Subject: Cargo drone that lowers loads on a rope

We run deliveries to mountain huts, masts and building sites, and want an electric multirotor that lowers its load from the hover. We fly and repair our own fleet. With our partner operators we would take 2,000 a year.

It must lower 40 kg on 20 m of rope in under 30 seconds. We need 6 minutes of hover with 40 kg, and 12 minutes with 30 kg, each with a fifth of the charge left. Cruise is 15 m/s. If a load snags, the pilot must be able to get free from the air.

Our landing pads are 3.5 m square. Between jobs the aircraft rides in a van, in a space 1.5 m long, 1.3 m wide and 1.3 m high. Two people lift it in, so it may weigh no more than 60 kg with its batteries out.

We fly over workers. One stopped motor must still allow a controlled landing. If all lift is lost, something must slow the fall, even with the main power dead. The aircraft must sense obstacles ahead and behind. The pilot needs a view from straight ahead to straight down, and light at dusk. It stands outside in rain and dust, so we ask for IP55.

Blades and landing gear will get broken. Our crews should change either beside the van with hand tools in half an hour, and buy the damaged piece alone, not a large assembly.

We aim to pay 15,000 euros for an aircraft with its batteries. How and where you make it is up to you.

## Design

## Weights and load cases

I budget 67.5 kg with winch and two battery packs of about 11 kg each.

- **Hover:** 40 kg on one pack makes 96.5 kg; 30 kg on two makes 97.5 kg. The second is 956 N, or 239 N a corner.
- **Full thrust:** 391 N a corner, 1.6 times the weight. At 729 mm from the hinge that bends each arm root with 285 N m.
- **Landing:** 3 g without cargo, all on one leg: 67.5 × 9.81 × 3 = 1,990 N.
- **Rope:** 40 × 9.81 = 392 N.

## Eight rotors on a 3.5 m pad

| Layout (the first two at the pad's limit) | Disc area | Result |
|---|---|---|
| Four single rotors, 1.75 m | 9.6 m² | Most efficient, but a stopped motor leaves a corner without lift |
| Eight rotors in a ring, 1.02 m | 6.5 m² | Survives a stop, but needs eight arms, hinges and latches |
| Four coaxial pairs, 1.37 m | 5.9 m² | Chosen: survives a stop with four arms |

The price aim settles it between the last two. The lower rotors work in the upper ones' wash, which costs power.

If one motor stops, its partner gives 196 N and the opposite corner is throttled to match. The other two carry (956 − 392) / 2 = 282 N each, of 391 N available.

## Motors, blades and battery charge

Ideal hover power for a pair is 239^1.5 / √(2 × 1.225 × 1.48) = 1.9 kW. I allow 32 A a motor at 52.2 V, 3.3 kW a pair.

At an estimated 1,310 rpm and 85% motor efficiency, shaft torque is 1,670 × 0.85 / 137 = 10.4 N m. The direct-drive outrunner is rated at 10 N m steady and 17 N m peak, so a full-load hover runs slightly over the steady rating. A finned disc on each bell helps to cool it, and its temperature is still to be tested. Two 6002 bearings carry the 15 mm shaft.

Sixteen blades an aircraft is 32,000 a year. Carbon lay-up would be stiffer, but the price aim calls for moulding in PA6-GF30. The root is therefore 19.2 mm thick, with five ribs under the shank. Each blade pivots on its own bolt and folds.

One fixed 76 Ah battery would have to be carried whole on every 40 kg job. Two removable 38 Ah packs let the heavy lift fly on one: 38 / 256 h is 8.9 minutes, or 7.1 with a fifth left. Two packs give 14.2 minutes.

## Folding four arms past each other

With upright hinge pins, the front and rear arms of a side would fold to nearly the same height: their hinges are only 76 mm apart, and a rotor pair is over 300 mm tall. I roll the pins 13° about the tubes, so front arms fold down and rear arms up.

Two short pins leave the middle of each hinge open for cables. Their bushes are 65 mm apart, so each pin takes 285 / 0.065 = 4.4 kN. At the rear, the rolled pin lies within about 3° of the thrust line sideways. Thrust opens the joint with only some 15 N m, or 0.24 kN at the latch, 61 mm from the pin. The latch turns on an eccentric bolt, set for about 0.7 kN of preload.

The tube is 52 × 48 mm carbon. Where it leaves the sleeve, 391 × 641 / 3,780 gives 66 MPa.

## Frame, legs and battery bay

Two cast members hold the hinge forks, joined by two extruded beams. A carbon shell would be lighter, but it works against the price aim and can't be repaired by the piece. The packs drop into a sheet-metal bay between the beams. Bent tube legs stand under the beams, tied by two braces.

## Winch

A single layer of 2 mm rope on a 132 mm drum needs 20,000 / (π × 134) = 47.5 turns. A deep pile on a small drum would be shorter, but its radius and torque would change as it pays out.

| | Needed | Given |
|---|---|---|
| Drum torque | 392 × 0.067 = 26 N m | 30 N m rated, 40 peak |
| Rope speed | 0.67 m/s | 3,500 / 30 rpm: 0.82 m/s |

A belt-driven lead screw moves the rope guide 2 mm a turn, while two 10 mm rods take the rope's side pull. The motor has a power-off brake. Two load cells weigh the cargo, and a hot wire cuts a snagged rope.

## Materials and processes at 2,000 a year

| Pieces | Material | Process and what it asks |
|---|---|---|
| Frame members | A356 | Gravity die; one open side for the core |
| Forks, sleeves, levers, hubs | 7075-T6 | Forged with 3° draft, milled at working faces |
| Beams, motor mounts, tip sleeves | 6061-T6 | Extruded, sawn, drilled |
| Controller cases, leg sockets, tees, motor bases, drum | A380 | Die-cast with draft |
| Legs, braces | 6061-T6 tube | Bent or sawn |
| Bay, shelf, brackets | 5052-H32 | Laser-cut and bent |
| Blades, cooling discs | PA6-GF30 | Moulded |
| Covers, pods, antenna housings | ASA | Moulded, mostly 2 to 2.5 mm walls |

Bought parts include motors, gearbox, arm tubes, bearings, radars, cameras, load cells and parachute.

## Power and signal routes

One pack may carry all 256 A, so its leads are 50 mm² on 350 A studs. Each controller has its own AWG10 pair and a twisted CAN pair inside the arm tube. These feeds have no fuses of their own, so one shorted controller could blow the pack's and stop all eight motors. Each feed needs a fuse, whose size has to be worked out. The rear arms' harnesses run in the beams' lower ducts, aerial and tail leads in the upper ones. Rubber bushes line both ends of each arm and of the lower ducts.

## Building and repairing it

Members, beams and forks come first, then power board, battery bay, legs and arms. Controllers, pods, winch, tail and nose follow; propellers and packs go on last.

Four screws release a propeller; with its two blade bolts out as well, the clamp plate lifts and the blades come off. A leg comes away with its two sockets after four socket screws and the tee screws. Its aerial lead ends at the radio, so the nose cover must come off too.

## Check against the brief

| Target | Verdict |
|---|---|
| 40 kg, 20 m, under 30 s | Met by calculation: 25 s |
| Hover 6 and 12 min | About 6.3 and 12.6 min at the added-up mass, 7.1 and 14.2 by budget; to be tested |
| 15 m/s cruise | To be tested; blade shanks use about half their fatigue allowance by estimate |
| Release of a snagged load | Hot-wire cutter; to be tested |
| 3.5 m pad | Met: about 3.1 m |
| Van space | About 1.1 m long, 1.0 m wide and 1.05 m high by estimate; to be measured |
| 60 kg without packs | Met: about 45 kg by budget, 53 kg by adding up the pieces |
| One motor stopped | Thrust suffices, but on one pack with 40 kg, at the added-up mass, the current comes to 2 × 97 + 48 + 77 = about 320 A. That is over the plug's 300 A, so it needs a bigger plug; then to be tested |
| Slowed fall | Parachute with its own cell; to be tested |
| Obstacles, view, light | View met in layout: 0 to 90° camera. Light not met below: both lamps face ahead, so the view down needs a lamp under the chin. Two radars sense obstacles ahead and behind; to be tested, with the sway of the rear one's long tab. Hung at 596 mm, the rear one would have the metal tail bracket behind more than half of it. At 520 mm it reaches up to 520 + 54 = 574 mm, 13 mm under the bracket, which then starts to cover its panel for what lies about 8° above level, and covers half of it at about 20°. Folded arms pass on either side of it |
| IP55 | Not met: the nose has open vents, so boards are coated and controllers potted, but plugs lie open to dust and jets. The boards in nose, front member and winch need sealed cases, and the plugs outside them, as at packs and tail, need seals, as do the bearings of the open motors; then to be tested |
| Blade or leg in 30 min | To be tested |
| Damaged piece alone | Met for a blade, if it is matched in weight to its partner; not met for a leg, which is bought with its bonded feet and aerial until these are made detachable |
| 15,000 euros | Not costed, so a priced parts list is needed before release; the aim chose moulded blades, cast members and four arms |

Weak spots, and what must change:

- Adding up the pieces gives about 75.7 kg, over budget. The 60 kg limit still holds, but hover falls to about 6.3 and 12.6 minutes, and the motors' hover torque rises to about 11 N m. That is above their steady 10 N m, so they need longer stators. At 39 mm instead of 33 they would give 11.8 N m, but weigh about 2 kg more in all and bring hover on one pack with 40 kg to about 298 A, the plug's limit. Motor, plug and current cap have to be chosen together.
- On one pack, the plug is rated at 300 A and the fuse at 400 A, so the controllers must cap the current; eight motors at peak would draw 616 A. At the added-up mass, hover with 40 kg alone draws about 290 A, which leaves little for climbing. Everything from the cells to the power board must be good for the fuse's 400 A.
- At 20 m/s the motor mounts use about 0.9 of their fatigue allowance and the blade roots 0.8, by estimate. Both must pass a fatigue test at that speed before release.
- With a battery out, arms must be folded one side at a time, or the aircraft can tip. The feet must stand wider fore and aft, with the uprights kept clear of the folded front rotors, so that any order is safe; how far has to be worked out.
- Two cables pass near cut sheet edges, at the avionics shelf and the winch carrier. Both edges need rubber edging. The cable at the carrier lies only about 0.5 mm above the sheet, so it must first be tied higher.

The model that follows has none of these changes yet, and all of them hold up release. The hover targets leave about 3 kg for their added weight. The model also still lacks the sealed cases, seals, bigger plug, lower lamp, controller fuses and detachable leg fittings called for above.

design.py (build123d, millimetres) builds the pieces and their assembly, and ends with product, the parts list, where each made piece names the folder of its shop programs. Its other words: bodies: what moves as one, the first standing still; joins: how the copies of a body hold; joints: a tree, each at 0 in the pose drawn; stops: copies that meet at the end of a range; couples: gears, screws, belts and cables; cables: drawn only; order: each copy with the way it comes from, and how far; show: about six seconds of the product at work; carries: the load of its use; yearly: how many are made in a year; spec: the ratings, loads, sizes and flows of such a product; drives: what moves each axis; tools: tool points with their payload; balances: it walks, flies, swims or balances; harnesses: wires and cables with their ends, holds and runs, cut to length. Part 1 of 4:

FILE: design.py
"""Coaxial eight-rotor cargo drone with four folding arms, two batteries, a parachute and a winch."""

from functools import cache
from math import cos, radians, sin, sqrt, tan
from typing import NamedTuple

from build123d import *


# Shop standards
PITCH = {2.5: 0.45, 3: 0.5, 4: 0.7, 5: 0.8, 6: 1, 8: 1.25, 12: 1.75}
TAP_DRILL = {2.5: 2.05, 3: 2.5, 4: 3.3, 5: 4.2, 6: 5, 8: 6.8, 12: 10.2}
CLEAR = {2.5: 2.9, 3: 3.4, 4: 4.5, 5: 5.5, 6: 6.6}
WALL = 2.5  # moulded covers
DRAFT = 1.5
SHUT_OFF = 3.5  # the lean of edges along which a mould's core shuts on its cavity
WELL_D, WELL_R = 9, 0.6  # screw wells in covers
FORGE_DRAFT = 3
BOARD_T, BOARD_R = 1.6, 2
BOTH = (1, -1)
UP, DOWN, RIGHT, LEFT, BACK, AHEAD = (0, 0, 1), (0, 0, -1), (1, 0, 0), (-1, 0, 0), (0, 1, 0), (0, -1, 0)
FOOT_ON = (Align.CENTER, Align.CENTER, Align.MIN)

# Layout. The rear hinges are the front ones turned over about the cross axis at MID_Z.
HINGE_X, HINGE_Y, HINGE_Z = 214, 340, 630
MID_Z = 668
ARM_LENGTH, ARM_SWEEP = 729, 30
DIHEDRALS = (1.5, 3.5)  # the front arms rise, the rear ones fall
HINGE_ROLL = 13  # front arms fold down, rear arms up
FOLD = 115.2
FRONT_CANT, REAR_CANT, REAR_LEAN = 5.5, 10, 5.5
ROTOR_ANGLES = (86, -86, 98, -98)  # front right, front left, rear right, rear left
UPPER_SPINS = (-1, 1, 1, -1)  # 1 is anticlockwise from above
OVER = Rot(180, 0, 0)
TO_REAR = Pos(0, 0, 2 * MID_Z) * OVER

# Arm hinge: X along the tube, Y toward the side it folds to, Z along the pins
TUBE_D, TUBE_WALL, TUBE_START, BOND_GAP = 52, 2, 32, 0.1
PIN_Y, PIN_D, BUSH_D = 17, 10, 12
HINGE_GAP, FLANGE_T, LUG_R = 23, 9, 12
FORK_INSIDE, FORK_OUTSIDE, LUG_INSIDE, LUG_OUTSIDE = 28, 37.5, 13, 26.9
PIN_SHOULDER, PIN_SUNK, PIN_THREAD = 16, 5, 9
FORK_OUTLINE = [(31, -42), (31, 42), (-10, 42), (-54, 17), (-54, -17), (-10, -42)]
SLEEVE_OUTLINE = [(33, -33), (33, 33), (-16, 33), (-54, 17), (-54, -17), (-16, -33)]
SLEEVE_END, SLEEVE_D, ROOT_SCREW_X, ROOT_SCREW_SEAT = 88, 64, 50, 30.5
CABLE_WAY, FORK_SCREW_AT = 36, 21
LATCH_Y, LATCH_X, EAR_R, EAR_SLOT, EAR_OUTSIDE = -44, 8, 7, 5.2, 14
LEVER_T, HOOK_R, HOOK_FLAT, CATCH_D, CAM_SLOT, LATCH_OPEN = 9.8, 26, 23, 6, 6.5, 56.5
BOLT_SEAT, BOLT_JOURNAL, BOLT_SHANK, BOLT_THROW, BOLT_PLAY = 9, 8, 6, 0.4, 0.03  # the lever turns on an eccentric bolt, which sets the latch tight
BOLT_TOP, BOLT_TIP, BOLT_FLATS, BOLT_HEAD, BOLT_THREAD, JOURNAL_L = 17.5, -22.5, 8, 3.5, 11, 10.6
REST_X, REST_W, PADDLE_HALF, LIP_Y, LIP_BARB = 158, 18, 12, -34.8, 1.5
SENSOR_Y, SENSOR_TIP, SENSOR_LENGTH = -31, LATCH_X - HOOK_FLAT - 1, 38
SENSOR_PITCH, SENSOR_NUT_FLATS, SENSOR_NUT_H = 0.5, 7, 2.5  # M5 x 0.5, the barrel thread of proximity sensors, and its lock nut

# Arm tip: X along the tube from the rotor axis, Z up
MOUNT_BACK, MOUNT_FRONT, MOUNT_HALF, MOUNT_W, MOUNT_WALL = 45, 36, 54, 66, 7.5
MOUNT_BACK_WALL, MOUNT_FRONT_WALL, MOUNT_CORNER = 8, 4, 5
TIP_START, TIP_W, TIP_H, TIP_SCREW_X = -185, 58, 70, -130
MOUNT_SCREWS = (24, 29)
POD_ROWS = [(-72, 61, 125, 62, 28), (-27, 82, 100, 80, 57), (27, 82, 100, 80, 57), (72, 61, 125, 62, 28)]  # z, radius, crease angle, back, its half width
POD_HALF, POD_WALL, POD_SCREW = 70, 2, (-40, 49)
CASE_X, CASE_L, CASE_DEPTH, CASE_FINS, CASE_BOARD, CASE_SEAT = -127.5, 115, 21, 25, 16, 13
CASE_SCREWS, ESC_SIZE, ESC_SCREWS = (51.5, 30), (106, 49), [(-48, 0), (33, 0)]
ESC_WINGS = (92, 62)  # between the case's screws the board is wider, for its link capacitors

# Motor and propeller: Z from the face of the mount
STATOR_D, STATOR_H, STATOR_BORE, STATOR_Z, WINDING = 100, 33, 70, 14, 4.5
MOTOR_BEARING, BEARING_ZS, TOWER_TOP = (15, 32, 9), (4, 30), 43  # 6002
SHAFT_SPACER_D, SHAFT_SPACER_WALL = 19, 1.9  # drawn tube
BELL_D, YOKE_BORE, YOKE_Z, CAP_Z, CAP_TOP = 112, 107, 12, 52, 56
BASE_D, MOTOR_SCREW_R, BASE_FLOOR, LEAD_R, LEAD_Z = 71.8, 26, 5, 43, 1
PILOT_D = 20
FAN_D, FAN_TOP, CAP_VENT_R, CAP_VENT_D = 148, 62.5, 42, 13
HUB_FOOT, HUB_BOSS, HUB_UNDER, HUB_SEAT, HUB_TOP, CLAMP_T = 50, 63, 68, 73, 94, 4
HUB_SCREWS, PIVOT_R, BLADE_BUSH_D, ROOT_D, ROOT_T, WASHER_T = (7, 19), 38, 10, 38, 19.2, 0.5
ROOT_WALL = 3  # rim, eye, ribs and web of the blade's root, which is cored from both sides
BLADE_Z, SPRING_Z = HUB_SEAT + WASHER_T + ROOT_T / 2, HUB_SEAT + 2 * WASHER_T + ROOT_T
BLADE_ROWS = [  # from the pivot: x, leading edge, trailing edge, thickness, pitch, droop, share of aerofoil
    (4, 17, -17, 20, 0, 0, 0), (22, 17, -17, 20, 0, 0, 0), (45, 17, -20, 16, 7, 0, 0.4), (80, 19, -31, 13, 16, 0, 0.9),
    (125, 22, -50, 10, 19, -1, 1), (180, 23, -60, 9, 17, -2, 1), (260, 23, -61, 8, 15, -4, 1), (350, 22, -56, 7, 13, -7, 1),
    (440, 19, -51, 6, 12, -9, 1), (530, 15, -42, 5, 11, -9, 1), (600, 11, -34, 4, 10, -8, 1), (650, 7, -28, 3, 10, -7, 1)]
PROPELLER_R, BLADE_LAND = 686, 0.9
BLADE_WALL, BLADE_RIBS, RIB_ROOT, RIB_TIP = 4.4, 5, 4, 3.5  # the shank is ribbed underneath
RIB_KEELS = (9.5, 9.5, 9.5, 8, 5.5, 2.5, -3)  # how far the ribs reach under the chord, row by row
BLADE_FOLD, BLADE_SPLAYS = 109, [(-6, 38), (0, 34)]  # stowed blades, front and rear, upper and lower
BLADE_TUCKS = [(46, 76, 108), (9, 90, 90)]  # the lower hubs and their two blades, once the arms are folded

# Frame members: origin midway between the hinges
MEMBER_HALF, MEMBER_FRONT, MEMBER_SIDE, MEMBER_BACK = 45, -33, 207, 92
DECK_T, END_WALL, SIDE_WALL, BEAM_WALL = 3.5, 11, 7.5, 5  # each end wall takes 285 Nm at full thrust
POWER_Y, POWER_SCREWS, POST_DROP = 26, (46, 42), 14
DECK_WAY, COVER_POST, BATTERY_WAY, SMALL_WAY = (122, 50), (178, 52), (43, 5, 36), (122, -22, 16)
BEAM_X, BEAM_W, BEAM_H, BEAM_SLOPE, BEAM_SCREWS = 181, 32, 70, 8.5, (11, 30)
BEAM_WAY, BEAM_WAY_D, AERIAL_WAY, BAY_BOLT_Z = 14, 22, 18, 4.6  # cable ways and bolts in the beam
POWER_SIZE, POWER_T = (170, 100), 2

# Legs: X toward the tail, Y up the leg
LEG_D, LEG_WALL, LEG_BEND, FOOT_X, FOOT_D, FOOT_L = 25, 2, 65, 244, 32, 50
LEG_SPLAY, LEG_RAKES, LEG_TOP_Y, FOOT_YS = 6.5, {-1: 13.5, 1: 10}, 198, (-215, 185)
SOCKET_D, SOCKET_DEPTH, SOCKET_FLOOR, SOCKET_BOLT, SOCKET_SCREW, SOCKET_FLANGE = 35, 84, 12, 55, 35, 6
BRACE_D, BRACE_WALL, BRACE_UP, BRACE_GAP = 16, 1.5, {-1: 223, 1: 230}, 15
TEE_SCREWS, TEE_WALL, TEE_GAP = [(-21.5, -13.5), (-19.5, 18.5)], 2.5, 0.3
PEG_D, PEG_HOLE, BRACE_PEG = 4, 4.8, 20  # pegs in the tees locate leg and brace
AERIAL_UP, AERIAL_H, AERIAL_OUT, AERIAL_RING = 427, 64, 27, 24

# Battery bay
SHEET_T, BEND_R = 2, 2.5
EDGE_BREAK = 0.2  # brushed onto sheets that a hand meets and that are too large to tumble
BAY_FLOOR, BAY_HALF, BAY_BOLTS = 445, 180, (-110, 0, 110)
BULKHEAD_Y, BULKHEAD_TOP, BULKHEAD_FLANGE, BULKHEAD_SIDE = 142, 664, 38, 24
BAY_RIVETS, RIVET_Y, CARRIER_BOLTS, WINCH_WAY = (480, 595), 157, (95, 164), 132
BATTERY_L, BATTERY_W, BATTERY_H, BATTERY_X = 316, 152, 279, 80
PACK_L, PACK_H, LID_H, TONGUE_H, RAIL_W, RAIL_OUT = 260, 220, 30, 2, 22, 7
GUIDE_L, GUIDE_SCREWS, PLUG_Y, PLUG_SIZE, SOCKET_EAR = 205, [(16, 25), (-16, 180)], 163, (52, 18), 34
HANDLE_D, HANDLE_SPAN, HANDLE_BEND = 8, 150, 12
LID_T, BUTTON_AT, BUTTON_D, LATCH_UNDER, LATCH_TOP = 3, (40, -30), 16, 4.8, 9.2

# Nose: origin on the seam between cover and chin, at the tip. Facets are (x, y, z, bearing, lean).
NOSE_Y, NOSE_Z = -600, 607
PLINTH = [(0, 11, 0, -90, 2), (0, 13, 60, -90, 9), (0, 19, 99, -90, 21), (84, 60, 100, 0, 22), (0, 0, 137, 90, 90), (0, 240, 0, 90, 20), (0, 0, -30, 90, -90)]
CHEEK = [(100, 0, 0, -90, 1.5), (128, 0, 0, -50, 1.5), (144, 30, 0, -4, 1.5), (76, 0, 0, -140, 1.5), (44, 60, 0, 180, 3), (100, 2.5, 97, -90, 58),
         (140, 80, 141, 192, 75), (132, 80, 139, -4, 35), (0, 300, 0, 90, 5), (0, 0, -34, 90, -90)]
SADDLE = [(200, 275, 69, -32, 8), (202, 0, 69, 0, 2), (201, 0, 76, 0, 37), (0, 330, 152, -90, 83), (0, 0, 152, 90, 90), (0, 404, 69, 90, 4), (0, 110, 0, -90, 5),
          (0, 0, -38, 90, -90)]
LEDGE = [(170, 158, 0, -90, 3), (197, 0, 0, 0, 3), (170, 159, 10, -90, 66), (0, 0, 25, 90, 90), (0, 260, 0, 90, 3), (0, 0, -26, 90, -90)]
CHIN = [(0, 11, 0, -90, -14), (126, 11, 0, -50, -22), (144, 30, 0, -4, -18), (0, 0, -54, 90, -90), (0, 362, 0, 90, -5), (0, 0, 30, 90, 90)]
JOWL = [(100, 0, 0, -90, -18), (128, 0, 0, -50, -25), (143, 30, 0, -4, -28), (76, 0, 0, -140, -18), (50, 60, 0, 180, -3), (0, 0, -42, 90, -90), (0, 90, 0, 90, -5),
        (0, 0, 26, 90, 90)]
CHIN_WING = [(170, 158, 0, -90, -12), (197, 0, 0, 0, -3), (0, 0, -36, 90, -90), (0, 360, 0, 90, -3), (0, 0, 22, 90, 90)]
FRAME_NOTCH = [(152, 223), (260, 164), (260, 460)]  # half plan of the room for frame member and hinges
LAMP_X, LAMP_Z, LAMP_SIZE, LAMP_PITCH, LENS_D = 102, 78, (56, 29), 28, 18
STEREO_BASE, STEREO_Z, LOW_STEREO_Z, WINDOW_D = 124, 118, -36.5, 15
VENT_X, VENT_Z, VENT_SIZE = 98, -24, (34, 11)
SHELF_T, SHELF_TOP, SHELF_FRONT, SHELF_RISER, SHELF_BACK = 2.5, 103, 25, 219, 340
SHELF_HALF, SHELF_FOOT, LAMP_FLANGE, WELL_AT = 130, 90, 57, (86, 56)
CHIN_POSTS = [(side * 92, y) for side in BOTH for y in (80, 195)]
RADAR_Y, RADAR_D, RADAR_BASE_D, RADAR_BASE_H, RADOME_H, RADAR_SCREW_R = 112, 104, 108, 56, 111, 32
FLIGHT_SIZE, FLIGHT_Y, FLIGHT_SCREWS, FLIGHT_LIFT = (130, 70), 286, (60, 30), 10
RADIO_SIZE, RADIO_Y, LAMP_BOARD, LAMP_SCREWS = (110, 40, 18), 192, (52, 32), [(0, 11), (0, -11)]
CAMERA_Y, CAMERA_Z, CAMERA_D, CAMERA_HALF, GIMBAL_L, GIMBAL_SCREWS = 42, -80, 34, 18, 16, [(-22, 6), (14, 6)]

# Tail
ANTENNA_X, ANTENNA_Y, ANTENNA_Z, ANTENNA_D, OUTRIGGER = 159, 292, 795, 50, 47
ANTENNA_SEAM, ANTENNA_H, POST_D, POST_H = 19, 17, 27, 48
CHUTE_SIZE, CHUTE_Y, CHUTE_Z, CHUTE_LID, CHUTE_LID_DRAFT = (300, 120, 200), 448, 590, 16, 4
CHUTE_SCREWS, TAIL_HALF, TAIL_FRONT, TAIL_RISER, TAIL_BACK = (60, 30), 84, 256, 381, 495
CANOPY_SIZE, BRIDLE_D, BRIDLE_X, BRIDLE_Y = (274, 98), 5, 100, 244
REAR_RADAR, REAR_POST_L = (314, 520), 95  # the radar looks back under the tail bracket

# Winch: origin on the drum's axis, which lies along X
WINCH_Z = 222
WINCH_BODY = [(0, 97.5, 0, 88.5, 0), (0, 0, 85, 0, 88.5), (0, 0, -110, 0, -88.5), (0, 97.5, 52, 88, 45), (0, 97.5, -74, 88, -45), (92, 0, 0, 0, 0), (92, 0, 60, 0, 42),
              (92, 0, -90, 0, -45)]
WINCH_DOME = [(92, 68, 0, 87, 0), (92, 0, 54, 0, 87), (92, 0, -66, 0, -87), (92, 68, 32, 86, 45), (92, 68, -44, 86, -45), (140, 0, 0, 0, 0), (140, 0, 28, 0, 30)]
WINCH_WALL, SHELL_SCREWS, ROPE_SLOT = 2, [(side * 82, z) for side, z in ((1, -45), (-1, -45), (1, 38), (-1, 38))], (126, 28)
CARRIER_HALF, CARRIER_Y, CARRIER_Z = 122, 146, 395
CARRIER_T, CARRIER_BEND = 4, 5
HANGER_W, HANGER_Y, HANGER_T, CELL_D, CELL_T, CELL_SCREWS = 66, 104, 12, 62, 16, 20
HANGER_FOOT, HANGER_BOLTS = 28, (18, 17)
PLATE_X, PLATE_T, BAR_SIZE, BAR_SCREW = 61, 5, (10, 40), 12
DRUM_D, DRUM_HALF, DRUM_FLANGE, ROPE_D, ROPE_LENGTH = 132, 54, 139, 2, 20000  # one layer of rope, of which three turns stay on
DRUM_BEARING, SCREW_BEARING, WINCH_RATIO = (12, 21, 5), (6, 8, 12, 5), 30  # 6801
GEARBOX_D, GEARBOX_FACE, GEARBOX_SCREW_R, DRUM_SCREW_R = 80, 2, 34, 17
GUIDE_X, GUIDE_Z, GUIDE_SPAN, CARRIAGE = -48, -85, 26, (22, 86, 20)
ROD_D, ROD_YS = 10, (26, -41)  # two rods carry the rope's pull on the guide, and the lead screw between them only moves it
PULLEY_D, PULLEY_X, BELT_W, AXLE_L = 18.6, -68, 6, 90
GROMMET_Y, GROMMET_D, GROMMET_GROOVE = 48, 12, 2.2
HOOK_D, HOOK_TOP, HOOK_H, THROAT_W = 34, -131, 42, 10
WINCH_BOARD, BOARD_SPACER, WINCH_BOARD_SCREWS = (106, 70), 30, (47, 29)

# Electrics
VOLTS, MOTOR_AMPS, PHASE_AMPS, WINCH_AMPS = 52.2, 32, 38, 8  # hovering with the full load
ESC_PADS, ESC_PITCH, ESC_PAD_HOLE, BATTERY_STUDS, BATTERY_STUD_Y, LAMP_SOCKET = (47, 20), 7.5, 3.4, (40, 18), -18, 20  # places on the boards
STUD_PINS, STUD_PITCH, STUD_HOLE = 6, 2.54, 1.5  # the square of press-fit pins under a battery stud
ARM_BUNDLE, WINCH_BUNDLE, POLE_PITCH, ARM_GROMMET_L, FEED_BORE = 14, 6, 28, 6, 32


class Bore(NamedTuple):
    """A machined hole: kind is drill, flat (flat-bottomed), ream or tap; depth is that of the full diameter or thread."""

    at: tuple
    along: tuple
    d: float
    depth: float
    kind: str = "drill"
    fine: float = 0  # the pitch of a fine thread

    @property
    def pilot(self):
        """Diameter and depth of the drill that opens it."""
        if self.fine:
            return self.d - self.fine, self.depth + 3 * self.fine
        return (TAP_DRILL[self.d], self.depth + 3 * PITCH[self.d]) if self.kind == "tap" else (self.d, self.depth)

    def seat(self, lift=0):
        """The place of a screw's head, so far above the mouth."""
        return facing(Vector(self.at) - Vector(self.along) * lift, -Vector(self.along))

    def exit(self, grip):
        """The place of a nut, so far behind the mouth."""
        return facing(Vector(self.at) + Vector(self.along) * grip, self.along)

    def moved(self, place):
        return self._replace(at=point(place, self.at), along=way(place, self.along))


def facing(at, z_dir, x_dir=None):
    return Plane(origin=at, z_dir=z_dir, x_dir=x_dir).location


def point(place, at=(0, 0, 0)):
    return tuple((place * Pos(*at)).position)


def way(place, direction=UP):
    return tuple((Vector(point(place, direction)) - place.position).normalized())


def polar(r, angle):
    return r * cos(radians(angle)), r * sin(radians(angle))


def slope(angle):
    return tan(radians(angle))


def corners(x, y):
    return [(i * x, j * y) for i in BOTH for j in BOTH]


def drill(bores):
    """Cuts the bores from the part that is being built."""
    add([facing(bore.at, bore.along) * bore_room(bore._replace(at=(0, 0, 0), along=UP)) for bore in bores], mode=Mode.SUBTRACT)


@cache
def bore_room(bore):
    d, depth = bore.pilot
    tip = 0 if bore.kind in ("flat", "ream") else 0.3 * d
    mouth = [(bore.d / 2, 0), (bore.d / 2, bore.depth), (d / 2, bore.depth)] if bore.kind == "tap" else [(d / 2, 0)]
    return turned([(0, 0), *mouth, (d / 2, depth), (0, depth + tip)])


def outline(points, radius=0, on=Plane.XY):
    """A polygon with rounded corners, whichever way round it is given."""
    points = list(points)
    turn = sum(a[0] * b[1] - a[1] * b[0] for a, b in zip(points, points[1:] + points[:1]))
    with BuildSketch(on) as sketch:
        Polygon(*(points if turn > 0 else points[::-1]), align=None)
        if radius:
            fillet(sketch.vertices(), radius)
    return sketch.sketch


def turned(profile):
    """The solid of an (r, z) profile about Z."""
    with BuildPart() as body:
        revolve(outline(profile, on=Plane.XZ).faces(), Axis.Z)
    return body.part


def ring(outside, inside, z0, z1):
    return turned([(inside / 2, z0), (outside / 2, z0), (outside / 2, z1), (inside / 2, z1)])


def stud(d, z0, z1, draft=DRAFT):
    """A round boss or core: d across at z0, narrowing toward z1 (widening, if the draft is negative)."""
    return turned([(0, z0), (d / 2, z0), (d / 2 - abs(z1 - z0) * slope(draft), z1), (0, z1)])


def drafted(sketch, height, angle):
    """A sketch on the XY plane, raised (or sunk) with its sides leaning in."""
    with BuildPart() as prism:
        extrude(sketch, height)
        sides = [face for face in prism.faces() if abs(face.normal_at().Z) < 0.5]
        draft(sides, Plane.XY if height > 0 else Plane.YX, angle)
    return prism.part


def faceted(facets, inset=0, radius=0, mirrored=True):
    """A block cut by facets (x, y, z, bearing, lean): a point of the face, and the way it looks in plan and above the level."""
    with BuildPart() as block:
        Box(1200, 1200, 1200)
        for x, y, z, bearing, lean in facets:
            nx, ny = polar(cos(radians(lean)), bearing)
            for side in BOTH if mirrored and abs(nx) > 1e-6 else (1,):
                normal = Vector(side * nx, ny, sin(radians(lean)))
                split(bisect_by=Plane(Vector(side * x, y, z) - normal * inset, z_dir=normal), keep=Keep.BOTTOM)
        if radius:
            fillet(block.edges(), radius - inset)
    return block.part


def sharp_corners(part, sense):
    """The edges at which two faces of a solid meet at an angle: outside corners for sense 1, inside ones for -1."""
    sides = {}
    for face in part.faces():
        for edge in face.edges():
            sides.setdefault(edge, []).append(face.normal_at(edge @ 0.5))
    return ShapeList(edge for edge, normals in sides.items() if sense * normals[0].cross(normals[-1]).dot(edge % 0.5) > 0.05)


def inside_corners(part):
    return sharp_corners(part, -1)


def cut_edges(part, thickness=SHEET_T):
    """The outline and windows of a sheet, on both its faces."""
    return ShapeList(edge for edge in sharp_corners(part, 1) if not edge.is_closed and abs(edge.length - thickness) > 0.001)


@cache
def screw_well(wall, inset, depth):
    """The room for an M4 head that is sunk in a cover or, with an inset, the boss round it."""
    with BuildPart() as well:
        add(stud(WELL_D + 2 * inset, wall - inset, depth, -DRAFT))
        fillet(well.edges().sort_by(Axis.Z)[0], WELL_R + inset / 2)
    return well.part


# ---- Standard parts


@cache
def make_cap_screw(d, length):
    head, key = {2.5: (4.5, 2), 3: (5.5, 2.5), 4: (7, 3), 5: (8.5, 4), 6: (10, 5)}[d]
    with BuildPart() as screw:
        add(turned([(0, -length), (0.38 * d, -length), (d / 2, 0.12 * d - length), (d / 2, 0), (head / 2, 0), (head / 2, 0.9 * d), (0.45 * head, d), (0, d)]))
        with BuildSketch(Plane.XY.offset(d)):
            RegularPolygon(key / 2, 6, major_radius=False)
        extrude(amount=-0.55 * d, mode=Mode.SUBTRACT)
    return screw.part


@cache
def make_button_screw(d, length):
    head, key = {2.5: (4.7, 1.5), 3: (5.7, 2), 4: (7.6, 2.5), 5: (9.5, 3), 6: (10.5, 4)}[d]
    with BuildPart() as screw:
        with BuildSketch(Plane.XZ):
            with BuildLine():
                Polyline((0.42 * d, 0.55 * d), (0, 0.55 * d), (0, -length), (0.38 * d, -length), (d / 2, 0.12 * d - length), (d / 2, 0), (head / 2, 0),
                         (head / 2, 0.08 * d))
                RadiusArc((0.42 * d, 0.55 * d), (head / 2, 0.08 * d), d)
            make_face()
        revolve()
        with BuildSketch(Plane.XY.offset(0.55 * d)):
            RegularPolygon(key / 2, 6, major_radius=False)
        extrude(amount=-0.33 * d, mode=Mode.SUBTRACT)
    return screw.part


@cache
def make_tapping_screw(length):
    with BuildPart() as screw:
        add(turned([(0, -length), (0.3, -length), (1.45, 2.3 - length), (1.45, 0), (2.75, 0), (2.75, 1.4), (1.8, 2.4), (0, 2.4)]))
        with BuildSketch(Plane.XY.offset(2.4)):
            Rectangle(3, 0.6)
            Rectangle(0.6, 3)
        extrude(amount=-1.3, mode=Mode.SUBTRACT)
    return screw.part


@cache
def make_locknut(d):
    flats, body, height = {4: (7, 3.2, 5), 5: (8, 4.7, 6.2), 6: (10, 5.2, 7)}[d]
    with BuildPart() as nut:
        with BuildSketch():
            RegularPolygon(flats / 2, 6, major_radius=False)
        extrude(amount=body)
        add(stud(0.94 * flats, body, height, 18))
        Hole(d / 2)
    return nut.part


@cache
def make_hexagon(flats, d, length):
    with BuildPart() as spacer:
        with BuildSketch():
            RegularPolygon(flats / 2, 6, major_radius=False)
            Circle(d / 2, mode=Mode.SUBTRACT)
        extrude(amount=length)
    return spacer.part


@cache
def make_ring(outside, inside, height):
    with BuildPart() as part:
        Cylinder(outside / 2, height, align=FOOT_ON)
        if inside:
            Hole(inside / 2)
    return part.part


def make_inner_race(bearing):
    bore, outside, width = bearing
    return make_ring(bore + 0.32 * (outside - bore), bore, width)


def make_outer_race(bearing):
    bore, outside, width = bearing
    return make_ring(outside, bore + 0.35 * (outside - bore), width)


@cache
def make_circlip(outside, inside, thickness):
    with BuildPart() as clip:
        add(ring(outside, inside, 0, thickness))
        with Locations((outside / 2, 0, 0)):
            Box(outside / 2, outside / 6, 4 * thickness, mode=Mode.SUBTRACT)
    return clip.part


@cache
def make_flanged_bush(bore, outside, flange, length):
    with BuildPart() as bush:
        add(turned([(bore / 2, -1), (flange / 2, -1), (flange / 2, 0), (outside / 2, 0), (outside / 2, length - 0.4), (outside / 2 - 0.3, length), (bore / 2, length)]))
    return bush.part


# ---- Arms

MEMBERS = [turn * Pos(0, -HINGE_Y, HINGE_Z) for turn in (Location(), TO_REAR)]
ROOTS_ON_MEMBER = [[Pos(X=side * HINGE_X) * Rot(Z=side * (90 - ARM_SWEEP) - 90) * Rot(Y=-dihedral) for side in BOTH] for dihedral in DIHEDRALS]
FORKS_ON_MEMBER = [[right * Rot(X=-HINGE_ROLL), left * Rot(X=180 + HINGE_ROLL)] for right, left in ROOTS_ON_MEMBER]
HINGES = [member * fork for member, forks in zip(MEMBERS, FORKS_ON_MEMBER) for fork in forks]
ROOTS = [member * root * turn for member, roots, turn in zip(MEMBERS, ROOTS_ON_MEMBER, (Location(), OVER)) for root in roots]
TIPS = [root * Pos(X=ARM_LENGTH) * Rot(X=cant) for root, cant in zip(ROOTS, (FRONT_CANT, -FRONT_CANT, -REAR_CANT, REAR_CANT))]


def leaning(lean):
    return Pos(X=-MOUNT_BACK) * Rot(Y=-lean) * Pos(X=MOUNT_BACK)


def twice(places):
    return [place * turn for place in places for turn in (Location(), OVER)]


PODS = [tip * leaning(lean) for tip, lean in zip(TIPS, (0, 0, REAR_LEAN, REAR_LEAN))]
CASE_ON_TIP = facing((CASE_X, TIP_W / 2, 0), BACK, RIGHT)
CASES = [tip * CASE_ON_TIP for tip in twice(TIPS)]
CONTROLLERS = [case * Pos(Z=CASE_BOARD) * OVER for case in CASES]
PINS = twice([place * Pos(Y=PIN_Y) for place in HINGES])
LATCHES = [place * Pos(LATCH_X, LATCH_Y) for place in HINGES]

FORK_BACK = -HINGE_GAP - FLANGE_T
FORK_TAPS = [Bore((FORK_BACK, y, z), RIGHT, 6, FLANGE_T + 2, "tap") for y, z in corners(FORK_SCREW_AT, FORK_SCREW_AT)]
SENSOR_TAP = Bore((FORK_BACK, SENSOR_Y, 0), RIGHT, 5, FLANGE_T + 2, "tap", SENSOR_PITCH)
FORK_BORES = [
    Bore((0, PIN_Y, FORK_OUTSIDE), DOWN, BUSH_D, 2 * FORK_OUTSIDE + 1, "ream"),
    Bore((-LATCH_X, LATCH_Y, EAR_OUTSIDE + 1), DOWN, CATCH_D - 0.03, 2 * EAR_OUTSIDE + 3, "ream")]
ROOT_TAPS = [Bore((ROOT_SCREW_X, 0, side * ROOT_SCREW_SEAT), (0, 0, -side), 4, 7, "tap") for side in BOTH]
BOLT_Y = LATCH_Y + BOLT_THROW
LEVER_BORES = [Bore((LATCH_X, BOLT_Y, EAR_OUTSIDE - 0.5), DOWN, d, depth, "ream") for d, depth in ((BOLT_SEAT, EAR_OUTSIDE - 3), (BOLT_SHANK, 2 * EAR_OUTSIDE + 1))]
PIN_TAPS = [Bore((0, PIN_Y, side * LUG_OUTSIDE), (0, 0, -side), 8, PIN_SUNK + PIN_THREAD + 4, "tap") for side in BOTH]
SPOT_FACES = [[Bore((x, y, side * (z + depth)), (0, 0, -side), d, depth, "flat")
               for x, y, z, d, depth in ((0, PIN_Y, LUG_OUTSIDE - PIN_SUNK, PIN_D, PIN_SUNK), (ROOT_SCREW_X, 0, ROOT_SCREW_SEAT, 10, 4),
                                         (LATCH_X, BOLT_Y, EAR_OUTSIDE - 0.5, 14, 4))] for side in BOTH]


def forged_lugs(root, inside, outside):
    """Two hinge lugs, drafted from their tips to the flange at x = root."""
    out = 1 if root > 0 else -1
    flare = (abs(root) + LUG_R + 1) * slope(FORGE_DRAFT)
    tip = -out * (LUG_R + 1)
    with BuildPart() as lugs:
        with BuildSketch():
            with BuildLine():
                ends = [(out * x, PIN_Y + y) for x, y in (polar(LUG_R, 90 + FORGE_DRAFT), polar(LUG_R, 180), polar(LUG_R, 245))]
                ThreePointArc(*ends)
                Polyline(ends[0], (root, ends[0][1] + abs(root - ends[0][0]) * slope(FORGE_DRAFT)), (root, ends[2][1] - abs(root - ends[2][0]) * slope(25)), ends[2])
            make_face()
        extrude(amount=outside + 5)
        extrude(outline([(tip, inside), (root, inside - flare), (root, outside + flare), (tip, outside)], on=Plane.XZ), 60, both=True, mode=Mode.INTERSECT)
        mirror(about=Plane.XY)
    return lugs.part


def forged_ear(root):
    """The block on the latch side, with 1 mm of stock on its stop face."""
    out = 1 if root > 0 else -1
    with BuildPart() as ear:
        with BuildSketch(Plane((root, LATCH_Y, 0), x_dir=BACK, z_dir=(-out, 0, 0))):
            RectangleRounded(2 * EAR_R + 2.5, 2 * EAR_OUTSIDE + 2.5, 3)
        extrude(amount=abs(root) + 1, taper=FORGE_DRAFT)
    return ear.part


def mill_away(x0, x1, y0, y1, z0, z1):
    with Locations(((x0 + x1) / 2, (y0 + y1) / 2, (z0 + z1) / 2)):
        Box(abs(x1 - x0), abs(y1 - y0), abs(z1 - z0), mode=Mode.SUBTRACT)


@cache
def fork_forging():
    with BuildPart() as fork:
        extrude(outline(FORK_OUTLINE, 3, Plane.YZ.offset(-HINGE_GAP)), -FLANGE_T - 1, taper=-FORGE_DRAFT)
        add(forged_lugs(-HINGE_GAP, FORK_INSIDE - 0.5, FORK_OUTSIDE + 0.5))
        add(forged_ear(-HINGE_GAP))
    return fork.part


@cache
def make_hinge_fork():
    with BuildPart() as fork:
        add(fork_forging())
        split(bisect_by=Plane.YZ.offset(FORK_BACK))
        mill_away(-HINGE_GAP, HINGE_GAP, -20, 40, -FORK_INSIDE, FORK_INSIDE)
        for side in BOTH:
            mill_away(-HINGE_GAP, HINGE_GAP, -20, 40, side * FORK_OUTSIDE, side * 50)
        mill_away(0, 5, -60, -30, -20, 20)
        mill_away(-HINGE_GAP, 5, -60, -30, -EAR_SLOT, EAR_SLOT)
        drill([Bore((FORK_BACK, 0, 0), RIGHT, CABLE_WAY, FLANGE_T, "flat"), *FORK_TAPS, SENSOR_TAP, *FORK_BORES])
    return fork.part


@cache
def sleeve_forging():
    with BuildPart() as sleeve:
        extrude(outline(SLEEVE_OUTLINE, 4, Plane.YZ.offset(HINGE_GAP + FLANGE_T / 2)), FLANGE_T / 2, both=True, taper=FORGE_DRAFT)
        add(forged_lugs(HINGE_GAP, LUG_INSIDE, LUG_OUTSIDE + 0.5))
        add(forged_ear(HINGE_GAP))
        with Locations(Plane.YZ):
            add(stud(SLEEVE_D, HINGE_GAP + FLANGE_T, SLEEVE_END, FORGE_DRAFT))
            add(stud(TUBE_D - 4, SLEEVE_END, SLEEVE_END - 46, 5), mode=Mode.SUBTRACT)
    return sleeve.part


@cache
def make_root_sleeve():
    seat = TUBE_D / 2 + BOND_GAP
    with BuildPart() as sleeve:
        add(sleeve_forging())
        for side in BOTH:
            mill_away(-HINGE_GAP, HINGE_GAP, -20, 40, side * LUG_OUTSIDE, side * 40)
        mill_away(-5, 0, -60, -30, -20, 20)
        mill_away(-5, HINGE_GAP, -60, -30, -EAR_SLOT, EAR_SLOT)
        with Locations(Plane.YZ):
            add(turned([(0, HINGE_GAP), (CABLE_WAY / 2, HINGE_GAP), (CABLE_WAY / 2, TUBE_START), (seat, TUBE_START), (seat, SLEEVE_END - 0.6), (seat + 0.6, SLEEVE_END),
                        (0, SLEEVE_END)]), mode=Mode.SUBTRACT)
        drill([*SPOT_FACES[0], *SPOT_FACES[1], *PIN_TAPS, *ROOT_TAPS, *LEVER_BORES])
    return sleeve.part


@cache
def make_hinge_pin():
    with BuildPart() as pin:
        add(turned([(0, -PIN_THREAD), (4, -PIN_THREAD), (4, 0), (PIN_D / 2 - 0.02, 0), (PIN_D / 2 - 0.02, PIN_SHOULDER), (8, PIN_SHOULDER), (8, PIN_SHOULDER + 3.5),
                    (7.5, PIN_SHOULDER + 4), (0, PIN_SHOULDER + 4)]))
        with BuildSketch(Plane.XY.offset(PIN_SHOULDER)):
            RegularPolygon(2.5, 6, major_radius=False)
        extrude(amount=4, mode=Mode.SUBTRACT)
    return pin.part


@cache
def lever_forging():
    hook = [(7, 4), polar(HOOK_R, 110), polar(HOOK_R, 128), (-HOOK_FLAT, 16), (-HOOK_FLAT, -4), (-21.5, -10), (-8, -6)]  # the lock sensor sees the flat only over the last 6 degrees
    shank = [(11, -20), (28, -20), (68, 2), (84, 6.5), (84, 11), (64, 9), (26, -11.5), (14, -11.5)]
    paddle = [(72, 11), (100, 14), (166, 14), (166, 9.5), (100, 7), (72, 2)]
    with BuildPart() as lever:
        add(drafted(outline(hook + shank, 2), LEVER_T / 2, FORGE_DRAFT))
        add(drafted(outline(paddle, 1.5), PADDLE_HALF, FORGE_DRAFT))
        mirror(about=Plane.XY)
    return lever.part


def cam_track():
    """The slot that takes the catch pin: a ramp that draws the joint shut, then a dwell about the pivot, where load can't open it."""
    r = 2 * LATCH_X + CATCH_D / 2
    with BuildSketch() as slot:
        with BuildLine():
            dwell, inside = CenterArc((0, 0), r, 176, 12), CenterArc((0, 0), r - CAM_SLOT, 176, 56)
            ramp = Line(dwell @ 1, dwell @ 1 + (dwell % 1) * 16)
            ThreePointArc(dwell @ 0, Vector(polar(r - CAM_SLOT / 2, 176)) - (dwell % 0) * CAM_SLOT / 2, inside @ 0)
            Line(ramp @ 1, inside @ 1)
        make_face()
    return slot.sketch


@cache
def make_latch_lever():
    with BuildPart() as lever:
        add(lever_forging())
        extrude(cam_track(), LEVER_T, both=True, mode=Mode.SUBTRACT)
        Hole(BOLT_JOURNAL / 2)
    return lever.part


BOLT_SEAT_R, BOLT_SHANK_R, BOLT_THREAD_R = (BOLT_SEAT - BOLT_PLAY) / 2, (BOLT_SHANK - BOLT_PLAY) / 2, BOLT_SHANK / 2
BOLT_PROFILE = [(0, BOLT_TIP), (BOLT_THREAD_R - 0.7, BOLT_TIP), (BOLT_THREAD_R, BOLT_TIP + 0.7), (BOLT_THREAD_R, BOLT_TIP + BOLT_THREAD),
                (BOLT_SHANK_R, BOLT_TIP + BOLT_THREAD + 0.5), (BOLT_SHANK_R, -EAR_SLOT), (BOLT_SEAT_R, -EAR_SLOT), (BOLT_SEAT_R, BOLT_TOP), (0, BOLT_TOP)]


def bolt_journal():
    return Pos(Y=-BOLT_THROW) * Circle((BOLT_JOURNAL - BOLT_PLAY) / 2)


def bolt_hexagon():
    return RegularPolygon(BOLT_FLATS / 2, 6, major_radius=False)


@cache
def make_lever_bolt():
    """The nut draws the journal's shoulder against one ear and locks the setting, so the ears never pinch the lever."""
    cuts = [(-EAR_SLOT, bolt_journal(), JOURNAL_L), (BOLT_TOP - BOLT_HEAD, bolt_hexagon(), BOLT_HEAD)]
    with BuildPart() as bolt:
        add(turned(BOLT_PROFILE))
        for z, section, length in cuts:
            with BuildSketch(Plane.XY.offset(z)):
                Circle(BOLT_SEAT)
                add(section, mode=Mode.SUBTRACT)
            extrude(amount=length, mode=Mode.SUBTRACT)
    return bolt.part


def rest_section():
    """A pad under the lever's paddle, and two lips that snap over it."""
    inside, barb = PADDLE_HALF + 0.4, PADDLE_HALF - LIP_BARB
    lip = [(-20, inside), (LIP_Y, inside), (LIP_Y, barb), (LIP_Y - 1, barb), (LIP_Y - 4, inside + 0.5), (LIP_Y - 4, inside + 2.5), (-20, inside + 5)]
    with BuildSketch() as section:
        Circle(TUBE_D / 2 + 2.5)
        add([outline([(y, side * z) for y, z in lip]) for side in BOTH])
        with Locations((LATCH_Y + 17, 0)):
            RectangleRounded(6, 16, 1)
        Circle(TUBE_D / 2 + 0.02, mode=Mode.SUBTRACT)
    return section.sketch


@cache
def make_lever_rest():
    with BuildPart() as rest:
        extrude(rest_section(), REST_W)
    return rest.part


@cache
def make_lock_sensor():
    with BuildPart() as sensor:
        add(turned([(0, 0), (2.1, 0), (2.1, 2), (2.5, 2), (2.5, SENSOR_LENGTH - 4), (2, SENSOR_LENGTH - 4), (2, SENSOR_LENGTH), (0, SENSOR_LENGTH)]))
    return sensor.part


TIP_TAPS = [Bore((TIP_SCREW_X, 0, side * ROOT_SCREW_SEAT), (0, 0, -side), 4, 7, "tap") for side in BOTH]
CASE_TAPS = [Bore((x, y, 0), DOWN, 3, 11, "tap").moved(side * CASE_ON_TIP) for side in twice([Location()]) for x, y in corners(*CASE_SCREWS)]
MOUNT_TAPS = [Bore((-MOUNT_BACK, y, z), LEFT, 5, 12, "tap") for y, z in corners(*MOUNT_SCREWS)]


def make_arm_tube(arm):
    """The screw holes at its two ends set the cant of that arm's rotors."""
    with BuildPart() as tube:
        with Locations(Plane.YZ):
            add(ring(TUBE_D, TUBE_D - 2 * TUBE_WALL, TUBE_START, ARM_LENGTH - MOUNT_BACK - 5))
        taps = ROOT_TAPS + [tap.moved(HINGES[arm].inverse() * TIPS[arm]) for tap in TIP_TAPS]
        drill([Bore(tap.at, tap.along, 4.1, 9) for tap in taps])
    return tube.part


def tip_section():
    with BuildSketch() as channels:
        Rectangle(TIP_W - 20, TIP_H + 10)
        Circle(TUBE_D / 2 + 2.5, mode=Mode.SUBTRACT)
        Rectangle(10, 2 * ROOT_SCREW_SEAT, mode=Mode.SUBTRACT)
        fillet(channels.vertices(), 0.8)
    with BuildSketch() as section:
        RectangleRounded(TIP_W, TIP_H, 1)
        add(channels.sketch, mode=Mode.SUBTRACT)
        Circle(TUBE_D / 2 + BOND_GAP, mode=Mode.SUBTRACT)
    return section.sketch


def tip_bores(lean):
    return [*TIP_TAPS, *CASE_TAPS, *[tap.moved(leaning(lean)) for tap in MOUNT_TAPS]]


def tip_sleeve(lean):
    with BuildPart() as sleeve:
        extrude(Plane.YZ.offset(TIP_START) * tip_section(), -TIP_START)
        split(bisect_by=Plane((-MOUNT_BACK, 0, 0), z_dir=way(leaning(lean), LEFT)))
        drill(tip_bores(lean))
    return sleeve.part


@cache
def make_front_tip_sleeve():
    return tip_sleeve(0)


@cache
def make_rear_tip_sleeve():
    return tip_sleeve(REAR_LEAN)


MOTOR_SCREWS = [polar(MOTOR_SCREW_R, 45 + 90 * k) for k in range(4)]
POD_TAPS = [Bore((POD_SCREW[0], MOUNT_W / 2, side * POD_SCREW[1]), AHEAD, 4, 10, "tap") for side in BOTH]
MOUNT_BORES = [
    Bore((-MOUNT_BACK, 0, 0), RIGHT, CABLE_WAY, MOUNT_BACK_WALL + 1, "flat"),
    *[Bore(tap.at, RIGHT, CLEAR[5], MOUNT_BACK_WALL + 1) for tap in MOUNT_TAPS],
    *[Bore((MOUNT_FRONT, y, z), LEFT, 10, MOUNT_FRONT_WALL + 1) for y, z in corners(*MOUNT_SCREWS)],  # for the screws and their driver
    *[bore.moved(side) for side in twice([Location()]) for bore in (
        Bore((0, 0, MOUNT_HALF), DOWN, 25, MOUNT_WALL + 1), *[Bore((x, y, MOUNT_HALF), DOWN, 5, 10, "tap") for x, y in MOTOR_SCREWS], *POD_TAPS)]]


def mount_section():
    """In X and Z: a frame whose plates and back wall carry the rotors' swinging hub moments, with round corners between them."""
    top, front, back = MOUNT_HALF - MOUNT_WALL, MOUNT_FRONT - MOUNT_FRONT_WALL, MOUNT_BACK_WALL - MOUNT_BACK
    with BuildSketch() as section:
        with Locations(((MOUNT_FRONT - MOUNT_BACK) / 2, 0)):
            RectangleRounded(MOUNT_FRONT + MOUNT_BACK, 2 * MOUNT_HALF, 2)
        add(outline([(front, top), (back, top), (back, -top), (front, -top)], MOUNT_CORNER), mode=Mode.SUBTRACT)
    return section.sketch


@cache
def make_motor_mount():
    with BuildPart() as mount:
        extrude(Plane.XZ * mount_section(), MOUNT_W / 2, both=True)
        drill(MOUNT_BORES)
    return mount.part


@cache
def pod_skin(inset):
    with BuildPart() as skin:
        for z, radius, crease, back, half in POD_ROWS:
            r, back, half = radius - inset * 1.1, back - inset * 1.1, half - inset * 0.7
            with BuildSketch(Plane.XY.offset(z)):
                with BuildLine():
                    RadiusArc((r + 2, 0), polar(r, crease), -r - 2.5)
                    Polyline(polar(r, crease), (-back, half), (-back - half * slope(SHUT_OFF), 0))
                    mirror(about=Plane.XZ)
                make_face()
        loft(ruled=True)
        with Locations([tap.seat() for tap in POD_TAPS]):
            add(screw_well(POD_WALL, inset, 50), mode=Mode.SUBTRACT)
    return skin.part


def pod_mouth():
    """The opening for the tip sleeve and the controller cases. Its roof ends short of the corners, where the wall would run out in a feather edge."""
    roof = TIP_W / 2 + CASE_DEPTH + 1
    with BuildPart() as mouth:
        with BuildSketch(Plane((-86, -1, 0), x_dir=RIGHT, z_dir=BACK)):
            RectangleRounded(50, 88, 5)
        extrude(amount=roof + 2.5, taper=3)
        extrude(outline([(-84, -31), (-60, -44), (-60, 44), (-84, 31)], on=Plane.XZ.offset(-roof)), -2, taper=-SHUT_OFF, mode=Mode.SUBTRACT)
    return mouth.part


def pod_rims():
    return [Plane((0, 0, side * POD_HALF), z_dir=(0, -slope(1), -side)) for side in BOTH]


@cache
def make_pod_shell():
    with BuildPart() as shell:
        add(pod_skin(0))
        for plane in (*pod_rims(), Plane.ZX):
            split(bisect_by=plane)
        add(pod_skin(POD_WALL), mode=Mode.SUBTRACT)
        fillet(inside_corners(shell.part), POD_WALL / 2)
        add(pod_mouth(), mode=Mode.SUBTRACT)
        drill([Bore(tap.at, BACK, CLEAR[4], POD_WALL + 1, "flat") for tap in POD_TAPS])
    return shell.part


ESC_TAPS = [Bore((x, y, CASE_BOARD), UP, 3, 5.2, "tap") for x, y in ESC_SCREWS]
CASE_BORES = [*[Bore((x, y, CASE_SEAT), DOWN, CLEAR[3], CASE_SEAT + 1) for x, y in corners(*CASE_SCREWS)], *ESC_TAPS]


def case_rooms():
    """The room for the board, and the gap by which the leads leave into the pod."""
    with BuildSketch() as room:
        Rectangle(CASE_L - 5, TIP_H - 5)
        with Locations(corners(CASE_L / 2, TIP_H / 2)):
            Rectangle(19, 17, mode=Mode.SUBTRACT)
        fillet(room.vertices(), 2.5)
    with BuildSketch() as gap:
        with Locations((CASE_L / 2, 0)):
            Rectangle(10, ESC_SIZE[1] - 1)
    return [drafted(room.sketch, CASE_DEPTH - WALL, 2.5), drafted(gap.sketch, CASE_DEPTH - WALL, 3)]


@cache
def case_casting():
    with BuildPart() as case:
        with BuildSketch():
            RectangleRounded(CASE_L, TIP_H, 4)
        extrude(amount=CASE_DEPTH, taper=DRAFT)
        add(case_rooms(), mode=Mode.SUBTRACT)
        with BuildSketch(Plane.XY.offset(CASE_DEPTH)):
            with Locations((-4.5, 0)), GridLocations(7.5, 0, 11, 1):
                Rectangle(2.6, TIP_H - 6)
        extrude(amount=CASE_FINS - CASE_DEPTH, taper=4)
        with Locations(ESC_SCREWS):
            add(stud(7, CASE_DEPTH - WALL, CASE_BOARD, 4))
            add(stud(7, CASE_DEPTH, CASE_FINS, 4))
        with Locations(corners(*CASE_SCREWS)):
            add(stud(5.9, CASE_SEAT, CASE_DEPTH, -DRAFT), mode=Mode.SUBTRACT)
    return case.part


@cache
def make_controller_case():
    with BuildPart() as case:
        add(case_casting())
        drill(CASE_BORES)
    return case.part


def board_plan(size, wings=None, inset=0):
    """The corners of a board, anticlockwise; wings are the length and width of a wider middle part."""
    spans = [size, (wings[0], size[1]), wings] if wings else [size]
    quarter = [(x / 2 - inset, y / 2 - inset) for x, y in spans]
    half = quarter + [(-x, y) for x, y in reversed(quarter)]
    return half + [(-x, -y) for x, y in half]


def bare_board(size, holes, d, thickness=BOARD_T, wings=None):
    with BuildPart() as board:
        with BuildSketch():
            add(outline(board_plan(size, wings), BOARD_R))
            with Locations(holes):
                Circle(d / 2, mode=Mode.SUBTRACT)
        extrude(amount=thickness)
    return board.part

@cache
def make_controller_board():
    with BuildPart() as board:
        add(bare_board(ESC_SIZE, ESC_SCREWS, 3.2, wings=ESC_WINGS))
        with Locations([(ESC_PADS[0], ESC_PADS[1] - k * ESC_PITCH) for k in range(5)]):
            Hole(ESC_PAD_HOLE / 2)
    return board.part


@cache
def make_thermal_pad():
    with BuildPart() as pad:
        Box(36, 44, CASE_DEPTH - WALL - CASE_BOARD, align=FOOT_ON)
    return pad.part


# ---- Motors and propellers

MOTORS = [pod * Pos(Z=MOUNT_HALF) for pod in twice(PODS)]
ROTORS = [place * Pos(Z=MOUNT_HALF) for place in twice([pod * Rot(Z=angle) for pod, angle in zip(PODS, ROTOR_ANGLES)])]
SPINS = [spin * side for spin in UPPER_SPINS for side in BOTH]
PIVOTS = [rotor * Rot(Z=angle) * Pos(X=PIVOT_R) for rotor in ROTORS for angle in (0, 180)]
BLADES = [(SPINS[k // 2], pivot * Pos(Z=BLADE_Z) * (OVER if k // 2 % 2 else Location())) for k, pivot in enumerate(PIVOTS)]
SPACER_Z, BEARING_TOP = (z + MOTOR_BEARING[2] for z in BEARING_ZS)
BASE_BORES = [Bore((*polar(MOTOR_SCREW_R, 45 * k), 0), UP, CLEAR[5] if k % 2 else 8, BASE_FLOOR + 0.5) for k in range(8)]  # screws and cooling air in turn
CAP_TAPS = [Bore((x, y, CAP_TOP), DOWN, 4, 11, "tap") for x, y in corners(*HUB_SCREWS)]
SEAT_R, JOURNAL_R = (MOTOR_BEARING[1] - 0.01) / 2, (MOTOR_BEARING[0] + 0.01) / 2  # M7 and m5
BEARING_SEAT = [(SEAT_R + 0.5, TOWER_TOP), (SEAT_R, TOWER_TOP - 0.5), (SEAT_R, BEARING_ZS[0]), (14, BEARING_ZS[0]), (14, -1)]
STATOR_SEAT = [(STATOR_BORE / 2 - 0.52, STATOR_Z + STATOR_H), (STATOR_BORE / 2 - 0.02, STATOR_Z + STATOR_H - 0.5), (STATOR_BORE / 2 - 0.02, STATOR_Z)]
RING_GROOVE, CLIP_GROOVE = (33.7, 1.3), (14.3, 1.1)  # DIN 472 and DIN 471


@cache
def base_casting():
    top = STATOR_Z + STATOR_H
    return turned([(13.3, -0.5), (36.5, -0.5), (35.5, top), (32.5, top), (31.3, BASE_FLOOR + 0.8), (30.5, BASE_FLOOR), (21, BASE_FLOOR), (20.2, BASE_FLOOR + 0.8),
                   (19, TOWER_TOP), (15.6, TOWER_TOP), (14.5, BEARING_ZS[0] + 0.5), (13.6, BEARING_ZS[0] + 0.5)])


@cache
def make_motor_base():
    with BuildPart() as base:
        add(base_casting())
        split(bisect_by=Plane.XY)
        add(turned([(0, TOWER_TOP), *BEARING_SEAT, (0, -1)]), mode=Mode.SUBTRACT)
        add(turned([*STATOR_SEAT, (BASE_D / 2, STATOR_Z), (BASE_D / 2, -1), (40, -1), (40, STATOR_Z + STATOR_H)]), mode=Mode.SUBTRACT)
        add(ring(RING_GROOVE[0], 20, BEARING_TOP, BEARING_TOP + RING_GROOVE[1]), mode=Mode.SUBTRACT)
        drill(BASE_BORES)
    return base.part


@cache
def make_bearing_spacer():
    return make_ring(MOTOR_BEARING[1] - 0.25, MOTOR_BEARING[1] - 3.25, BEARING_ZS[1] - SPACER_Z)


@cache
def make_shaft_spacer():
    """Between the inner rings: an anvil under the lower one backs both as the shaft is pressed in, and no force goes through the balls."""
    return make_ring(SHAFT_SPACER_D, SHAFT_SPACER_D - 2 * SHAFT_SPACER_WALL, BEARING_ZS[1] - SPACER_Z)


@cache
def make_stator():
    with BuildPart() as stator:
        add(ring(STATOR_D, STATOR_BORE, STATOR_Z, STATOR_Z + STATOR_H))
        with BuildSketch(Plane.XY.offset(STATOR_Z - WINDING)):
            with PolarLocations(LEAD_R, 36):
                Rectangle(10, 5.6)
        extrude(amount=STATOR_H + 2 * WINDING - 1)
        with BuildSketch(Plane.XY.offset(LEAD_Z)):  # sleeved joints of the three leads
            with Locations((0, LEAD_R)), GridLocations(ESC_PITCH, 0, 3, 1):
                Circle(3.2)
        extrude(amount=STATOR_Z - LEAD_Z)
    return stator.part


@cache
def make_magnet_ring():
    with BuildPart() as yoke:
        add(ring(BELL_D, YOKE_BORE, YOKE_Z, CAP_Z))
        with BuildSketch(Plane.XY.offset(STATOR_Z)):
            with PolarLocations(STATOR_D / 2 + 2.3, 42):
                Rectangle(3.4, 6.4)
        extrude(amount=STATOR_H)
    return yoke.part


CAP_SPIGOT = [(YOKE_BORE / 2 - 0.52, CAP_Z - 4), (YOKE_BORE / 2 - 0.02, CAP_Z - 3.5), (YOKE_BORE / 2 - 0.02, CAP_Z)]
CAP_BORE = MOTOR_BEARING[0] - 0.03


@cache
def cap_casting():
    top, under = CAP_TOP + 0.5, CAP_Z + 0.5
    with BuildPart() as cap:
        add(turned([(6.3, top), (BELL_D / 2, top), (BELL_D / 2 - 0.2, under - 1), (54.1, under - 1), (53.9, CAP_Z - 4), (51, CAP_Z - 4), (50.5, under), (14, under),
                    (12.5, under - 1.5),
                    (12.2, TOWER_TOP + 2), (10, TOWER_TOP + 1), (9.7, BEARING_TOP - 0.5), (7.1, BEARING_TOP - 0.5)]))
        with Locations(corners(*HUB_SCREWS)):
            add(stud(8.6, under + 0.5, CAP_TOP - 9, 3))
        with Locations(MOTOR_SCREWS):
            add(stud(11, top, under - 1, -5), mode=Mode.SUBTRACT)
        with PolarLocations(CAP_VENT_R, 12):
            add(stud(CAP_VENT_D, top, under - 1, -5), mode=Mode.SUBTRACT)
    return cap.part


@cache
def make_rotor_cap():
    with BuildPart() as cap:
        add(cap_casting())
        add(ring(BELL_D + 2, CAP_BORE, BEARING_TOP, CAP_TOP), mode=Mode.INTERSECT)
        add(turned([*CAP_SPIGOT, (60, CAP_Z), (60, CAP_Z - 4)]), mode=Mode.SUBTRACT)
        drill(CAP_TAPS)
    return cap.part


SHAFT_PROFILE = [(7, 0.5), (JOURNAL_R, 1.3), (JOURNAL_R, CAP_TOP), (PILOT_D / 2 - 0.02, CAP_TOP), (PILOT_D / 2 - 0.02, CAP_TOP + 4)]


@cache
def make_motor_shaft():
    with BuildPart() as shaft:
        add(turned([(0, SHAFT_PROFILE[0][1]), *SHAFT_PROFILE, (0, SHAFT_PROFILE[-1][1])]))
        add(ring(PILOT_D, CLIP_GROOVE[0], BEARING_ZS[0] - CLIP_GROOVE[1], BEARING_ZS[0]), mode=Mode.SUBTRACT)
    return shaft.part


@cache
def make_cooling_disc():
    under = FAN_TOP - WALL
    with BuildPart() as disc:
        add(turned([(HUB_FOOT / 2 + 0.6, CAP_TOP), (27.6, CAP_TOP), (27.8, under), (56, under), (FAN_D / 2 - 2, under - 2), (FAN_D / 2 - 1.8, CAP_TOP - 2),
                    (FAN_D / 2, CAP_TOP - 2),
                    (FAN_D / 2 - 0.3, under), (56, FAN_TOP), (HUB_FOOT / 2 + 0.4, FAN_TOP)]))
        with BuildSketch(Plane.XY.offset(CAP_TOP)):
            with PolarLocations(53.5, 12, 15):
                Rectangle(39, 1.4)
        extrude(amount=under - CAP_TOP + 0.05, taper=-1)
        with BuildSketch(Plane.XY.offset(under)):  # two tabs key it in the cap's vents
            with PolarLocations(CAP_VENT_R, 2):
                Rectangle(2, CAP_VENT_D - 0.3)
        extrude(amount=CAP_TOP - 2 - under, taper=1)
    return disc.part


@cache
def hub_forging():
    with BuildSketch() as plate:
        SlotCenterToCenter(2 * PIVOT_R, 34)
        Circle(30)
        fillet([corner for corner in plate.vertices() if abs(corner.X) < 30], 6)
    with BuildPart() as hub:
        add(Pos(Z=HUB_UNDER) * drafted(plate.sketch, HUB_SEAT - HUB_UNDER - 0.5, FORGE_DRAFT))
        add(stud(58, HUB_UNDER, FAN_TOP, FORGE_DRAFT))
        add(stud(HUB_FOOT, FAN_TOP, CAP_TOP - 1, FORGE_DRAFT))
        with GridLocations(2 * PIVOT_R, 0, 2, 1):
            add(stud(32, HUB_SEAT - 0.5, HUB_SEAT + 1, FORGE_DRAFT))
        add(Pos(Z=HUB_UNDER) * drafted(oval(2 * PIVOT_R + 15, 15), HUB_BOSS - HUB_UNDER, FORGE_DRAFT))
        with Locations((0, 0, HUB_SEAT - 0.5)), GridLocations(0, 2 * HUB_SCREWS[1], 1, 2):
            add(drafted(oval(26, 12), HUB_TOP - HUB_SEAT + 1.5, FORGE_DRAFT))
    return hub.part


PIVOT_TAPS = [Bore((side * PIVOT_R, 0, HUB_SEAT), DOWN, 6, HUB_SEAT - HUB_BOSS + 2, "tap") for side in BOTH]


def hub_holes():
    with Locations(corners(*HUB_SCREWS)):
        Hole(CLEAR[4] / 2, 100)
    Hole(PILOT_D / 2, 100)


@cache
def make_propeller_hub():
    with BuildPart() as hub:
        add(hub_forging())
        split(bisect_by=Plane.XY.offset(CAP_TOP))
        split(bisect_by=Plane.XY.offset(HUB_TOP), keep=Keep.BOTTOM)
        for side in BOTH:
            mill_away(side * 20, side * 60, -20, 20, HUB_SEAT, HUB_TOP)
        hub_holes()
        drill(PIVOT_TAPS)
    return hub.part


@cache
def make_hub_clamp():
    with BuildPart() as clamp:
        half = [(PIVOT_R + 17, -13), (PIVOT_R + 17, 13), (12, 28)]
        extrude(outline([(12, -28), *half, *[(-x, y) for x, y in reversed(half)], (-12, -28)], 13), CLAMP_T)
        hub_holes()
        with GridLocations(2 * PIVOT_R, 0, 2, 1):
            Hole(6.3 / 2)
    return clamp.part


def blade_skins(hand, lead, trail, thickness, pitch, droop, foil):
    """Upper skin, middle line and lower skin: an arch at the root and a cambered aerofoil further out, with a land at each edge."""
    upper, middle, lower = [], [], []
    for k in range(9):
        s = k / 8
        full = (thickness - BLADE_LAND) * ((1 - foil) * 2 * sqrt(s * (1 - s)) + foil * 2.6 * sqrt(s) * (1 - s))
        y = lead + (trail - lead) * s
        top, wall = droop + y * slope(pitch) + BLADE_LAND / 2 + (0.5 + 0.4 * foil) * full, min(BLADE_LAND + full, BLADE_WALL)
        for line, share in ((upper, 0), (middle, 0.5), (lower, 1)):
            line.append((hand * y, top - share * wall))
    return upper, middle, lower


def blade_section(hand, x, *shape):
    upper, _, lower = blade_skins(hand, *shape)
    with BuildSketch(Plane.YZ.offset(x)) as section:
        with BuildLine():
            Bezier(*upper)
            Line(upper[-1], lower[-1])
            Bezier(*reversed(lower))
            Line(lower[0], upper[0])
        make_face()
    return section.sketch


def rib_section(hand, share, keel, x, *shape):
    """From the middle of the wall down to the keel; where that lies higher, the rib ends inside the wall."""
    lead, trail, _, pitch, droop, _ = shape
    middle = Edge.make_bezier(*blade_skins(1, *shape)[1])
    y, flanks = lead + (trail - lead) * share, []
    for side in BOTH:
        root, tip = y + side * RIB_ROOT / 2, y + side * RIB_TIP / 2
        z = middle.find_intersection_points(Axis((root, -50, 0), BACK))[0].Y
        flanks += [(hand * root, z), (hand * tip, min(z - 0.5, droop + tip * slope(pitch) - keel))][::side]
    return outline(flanks, on=Plane.YZ.offset(x))
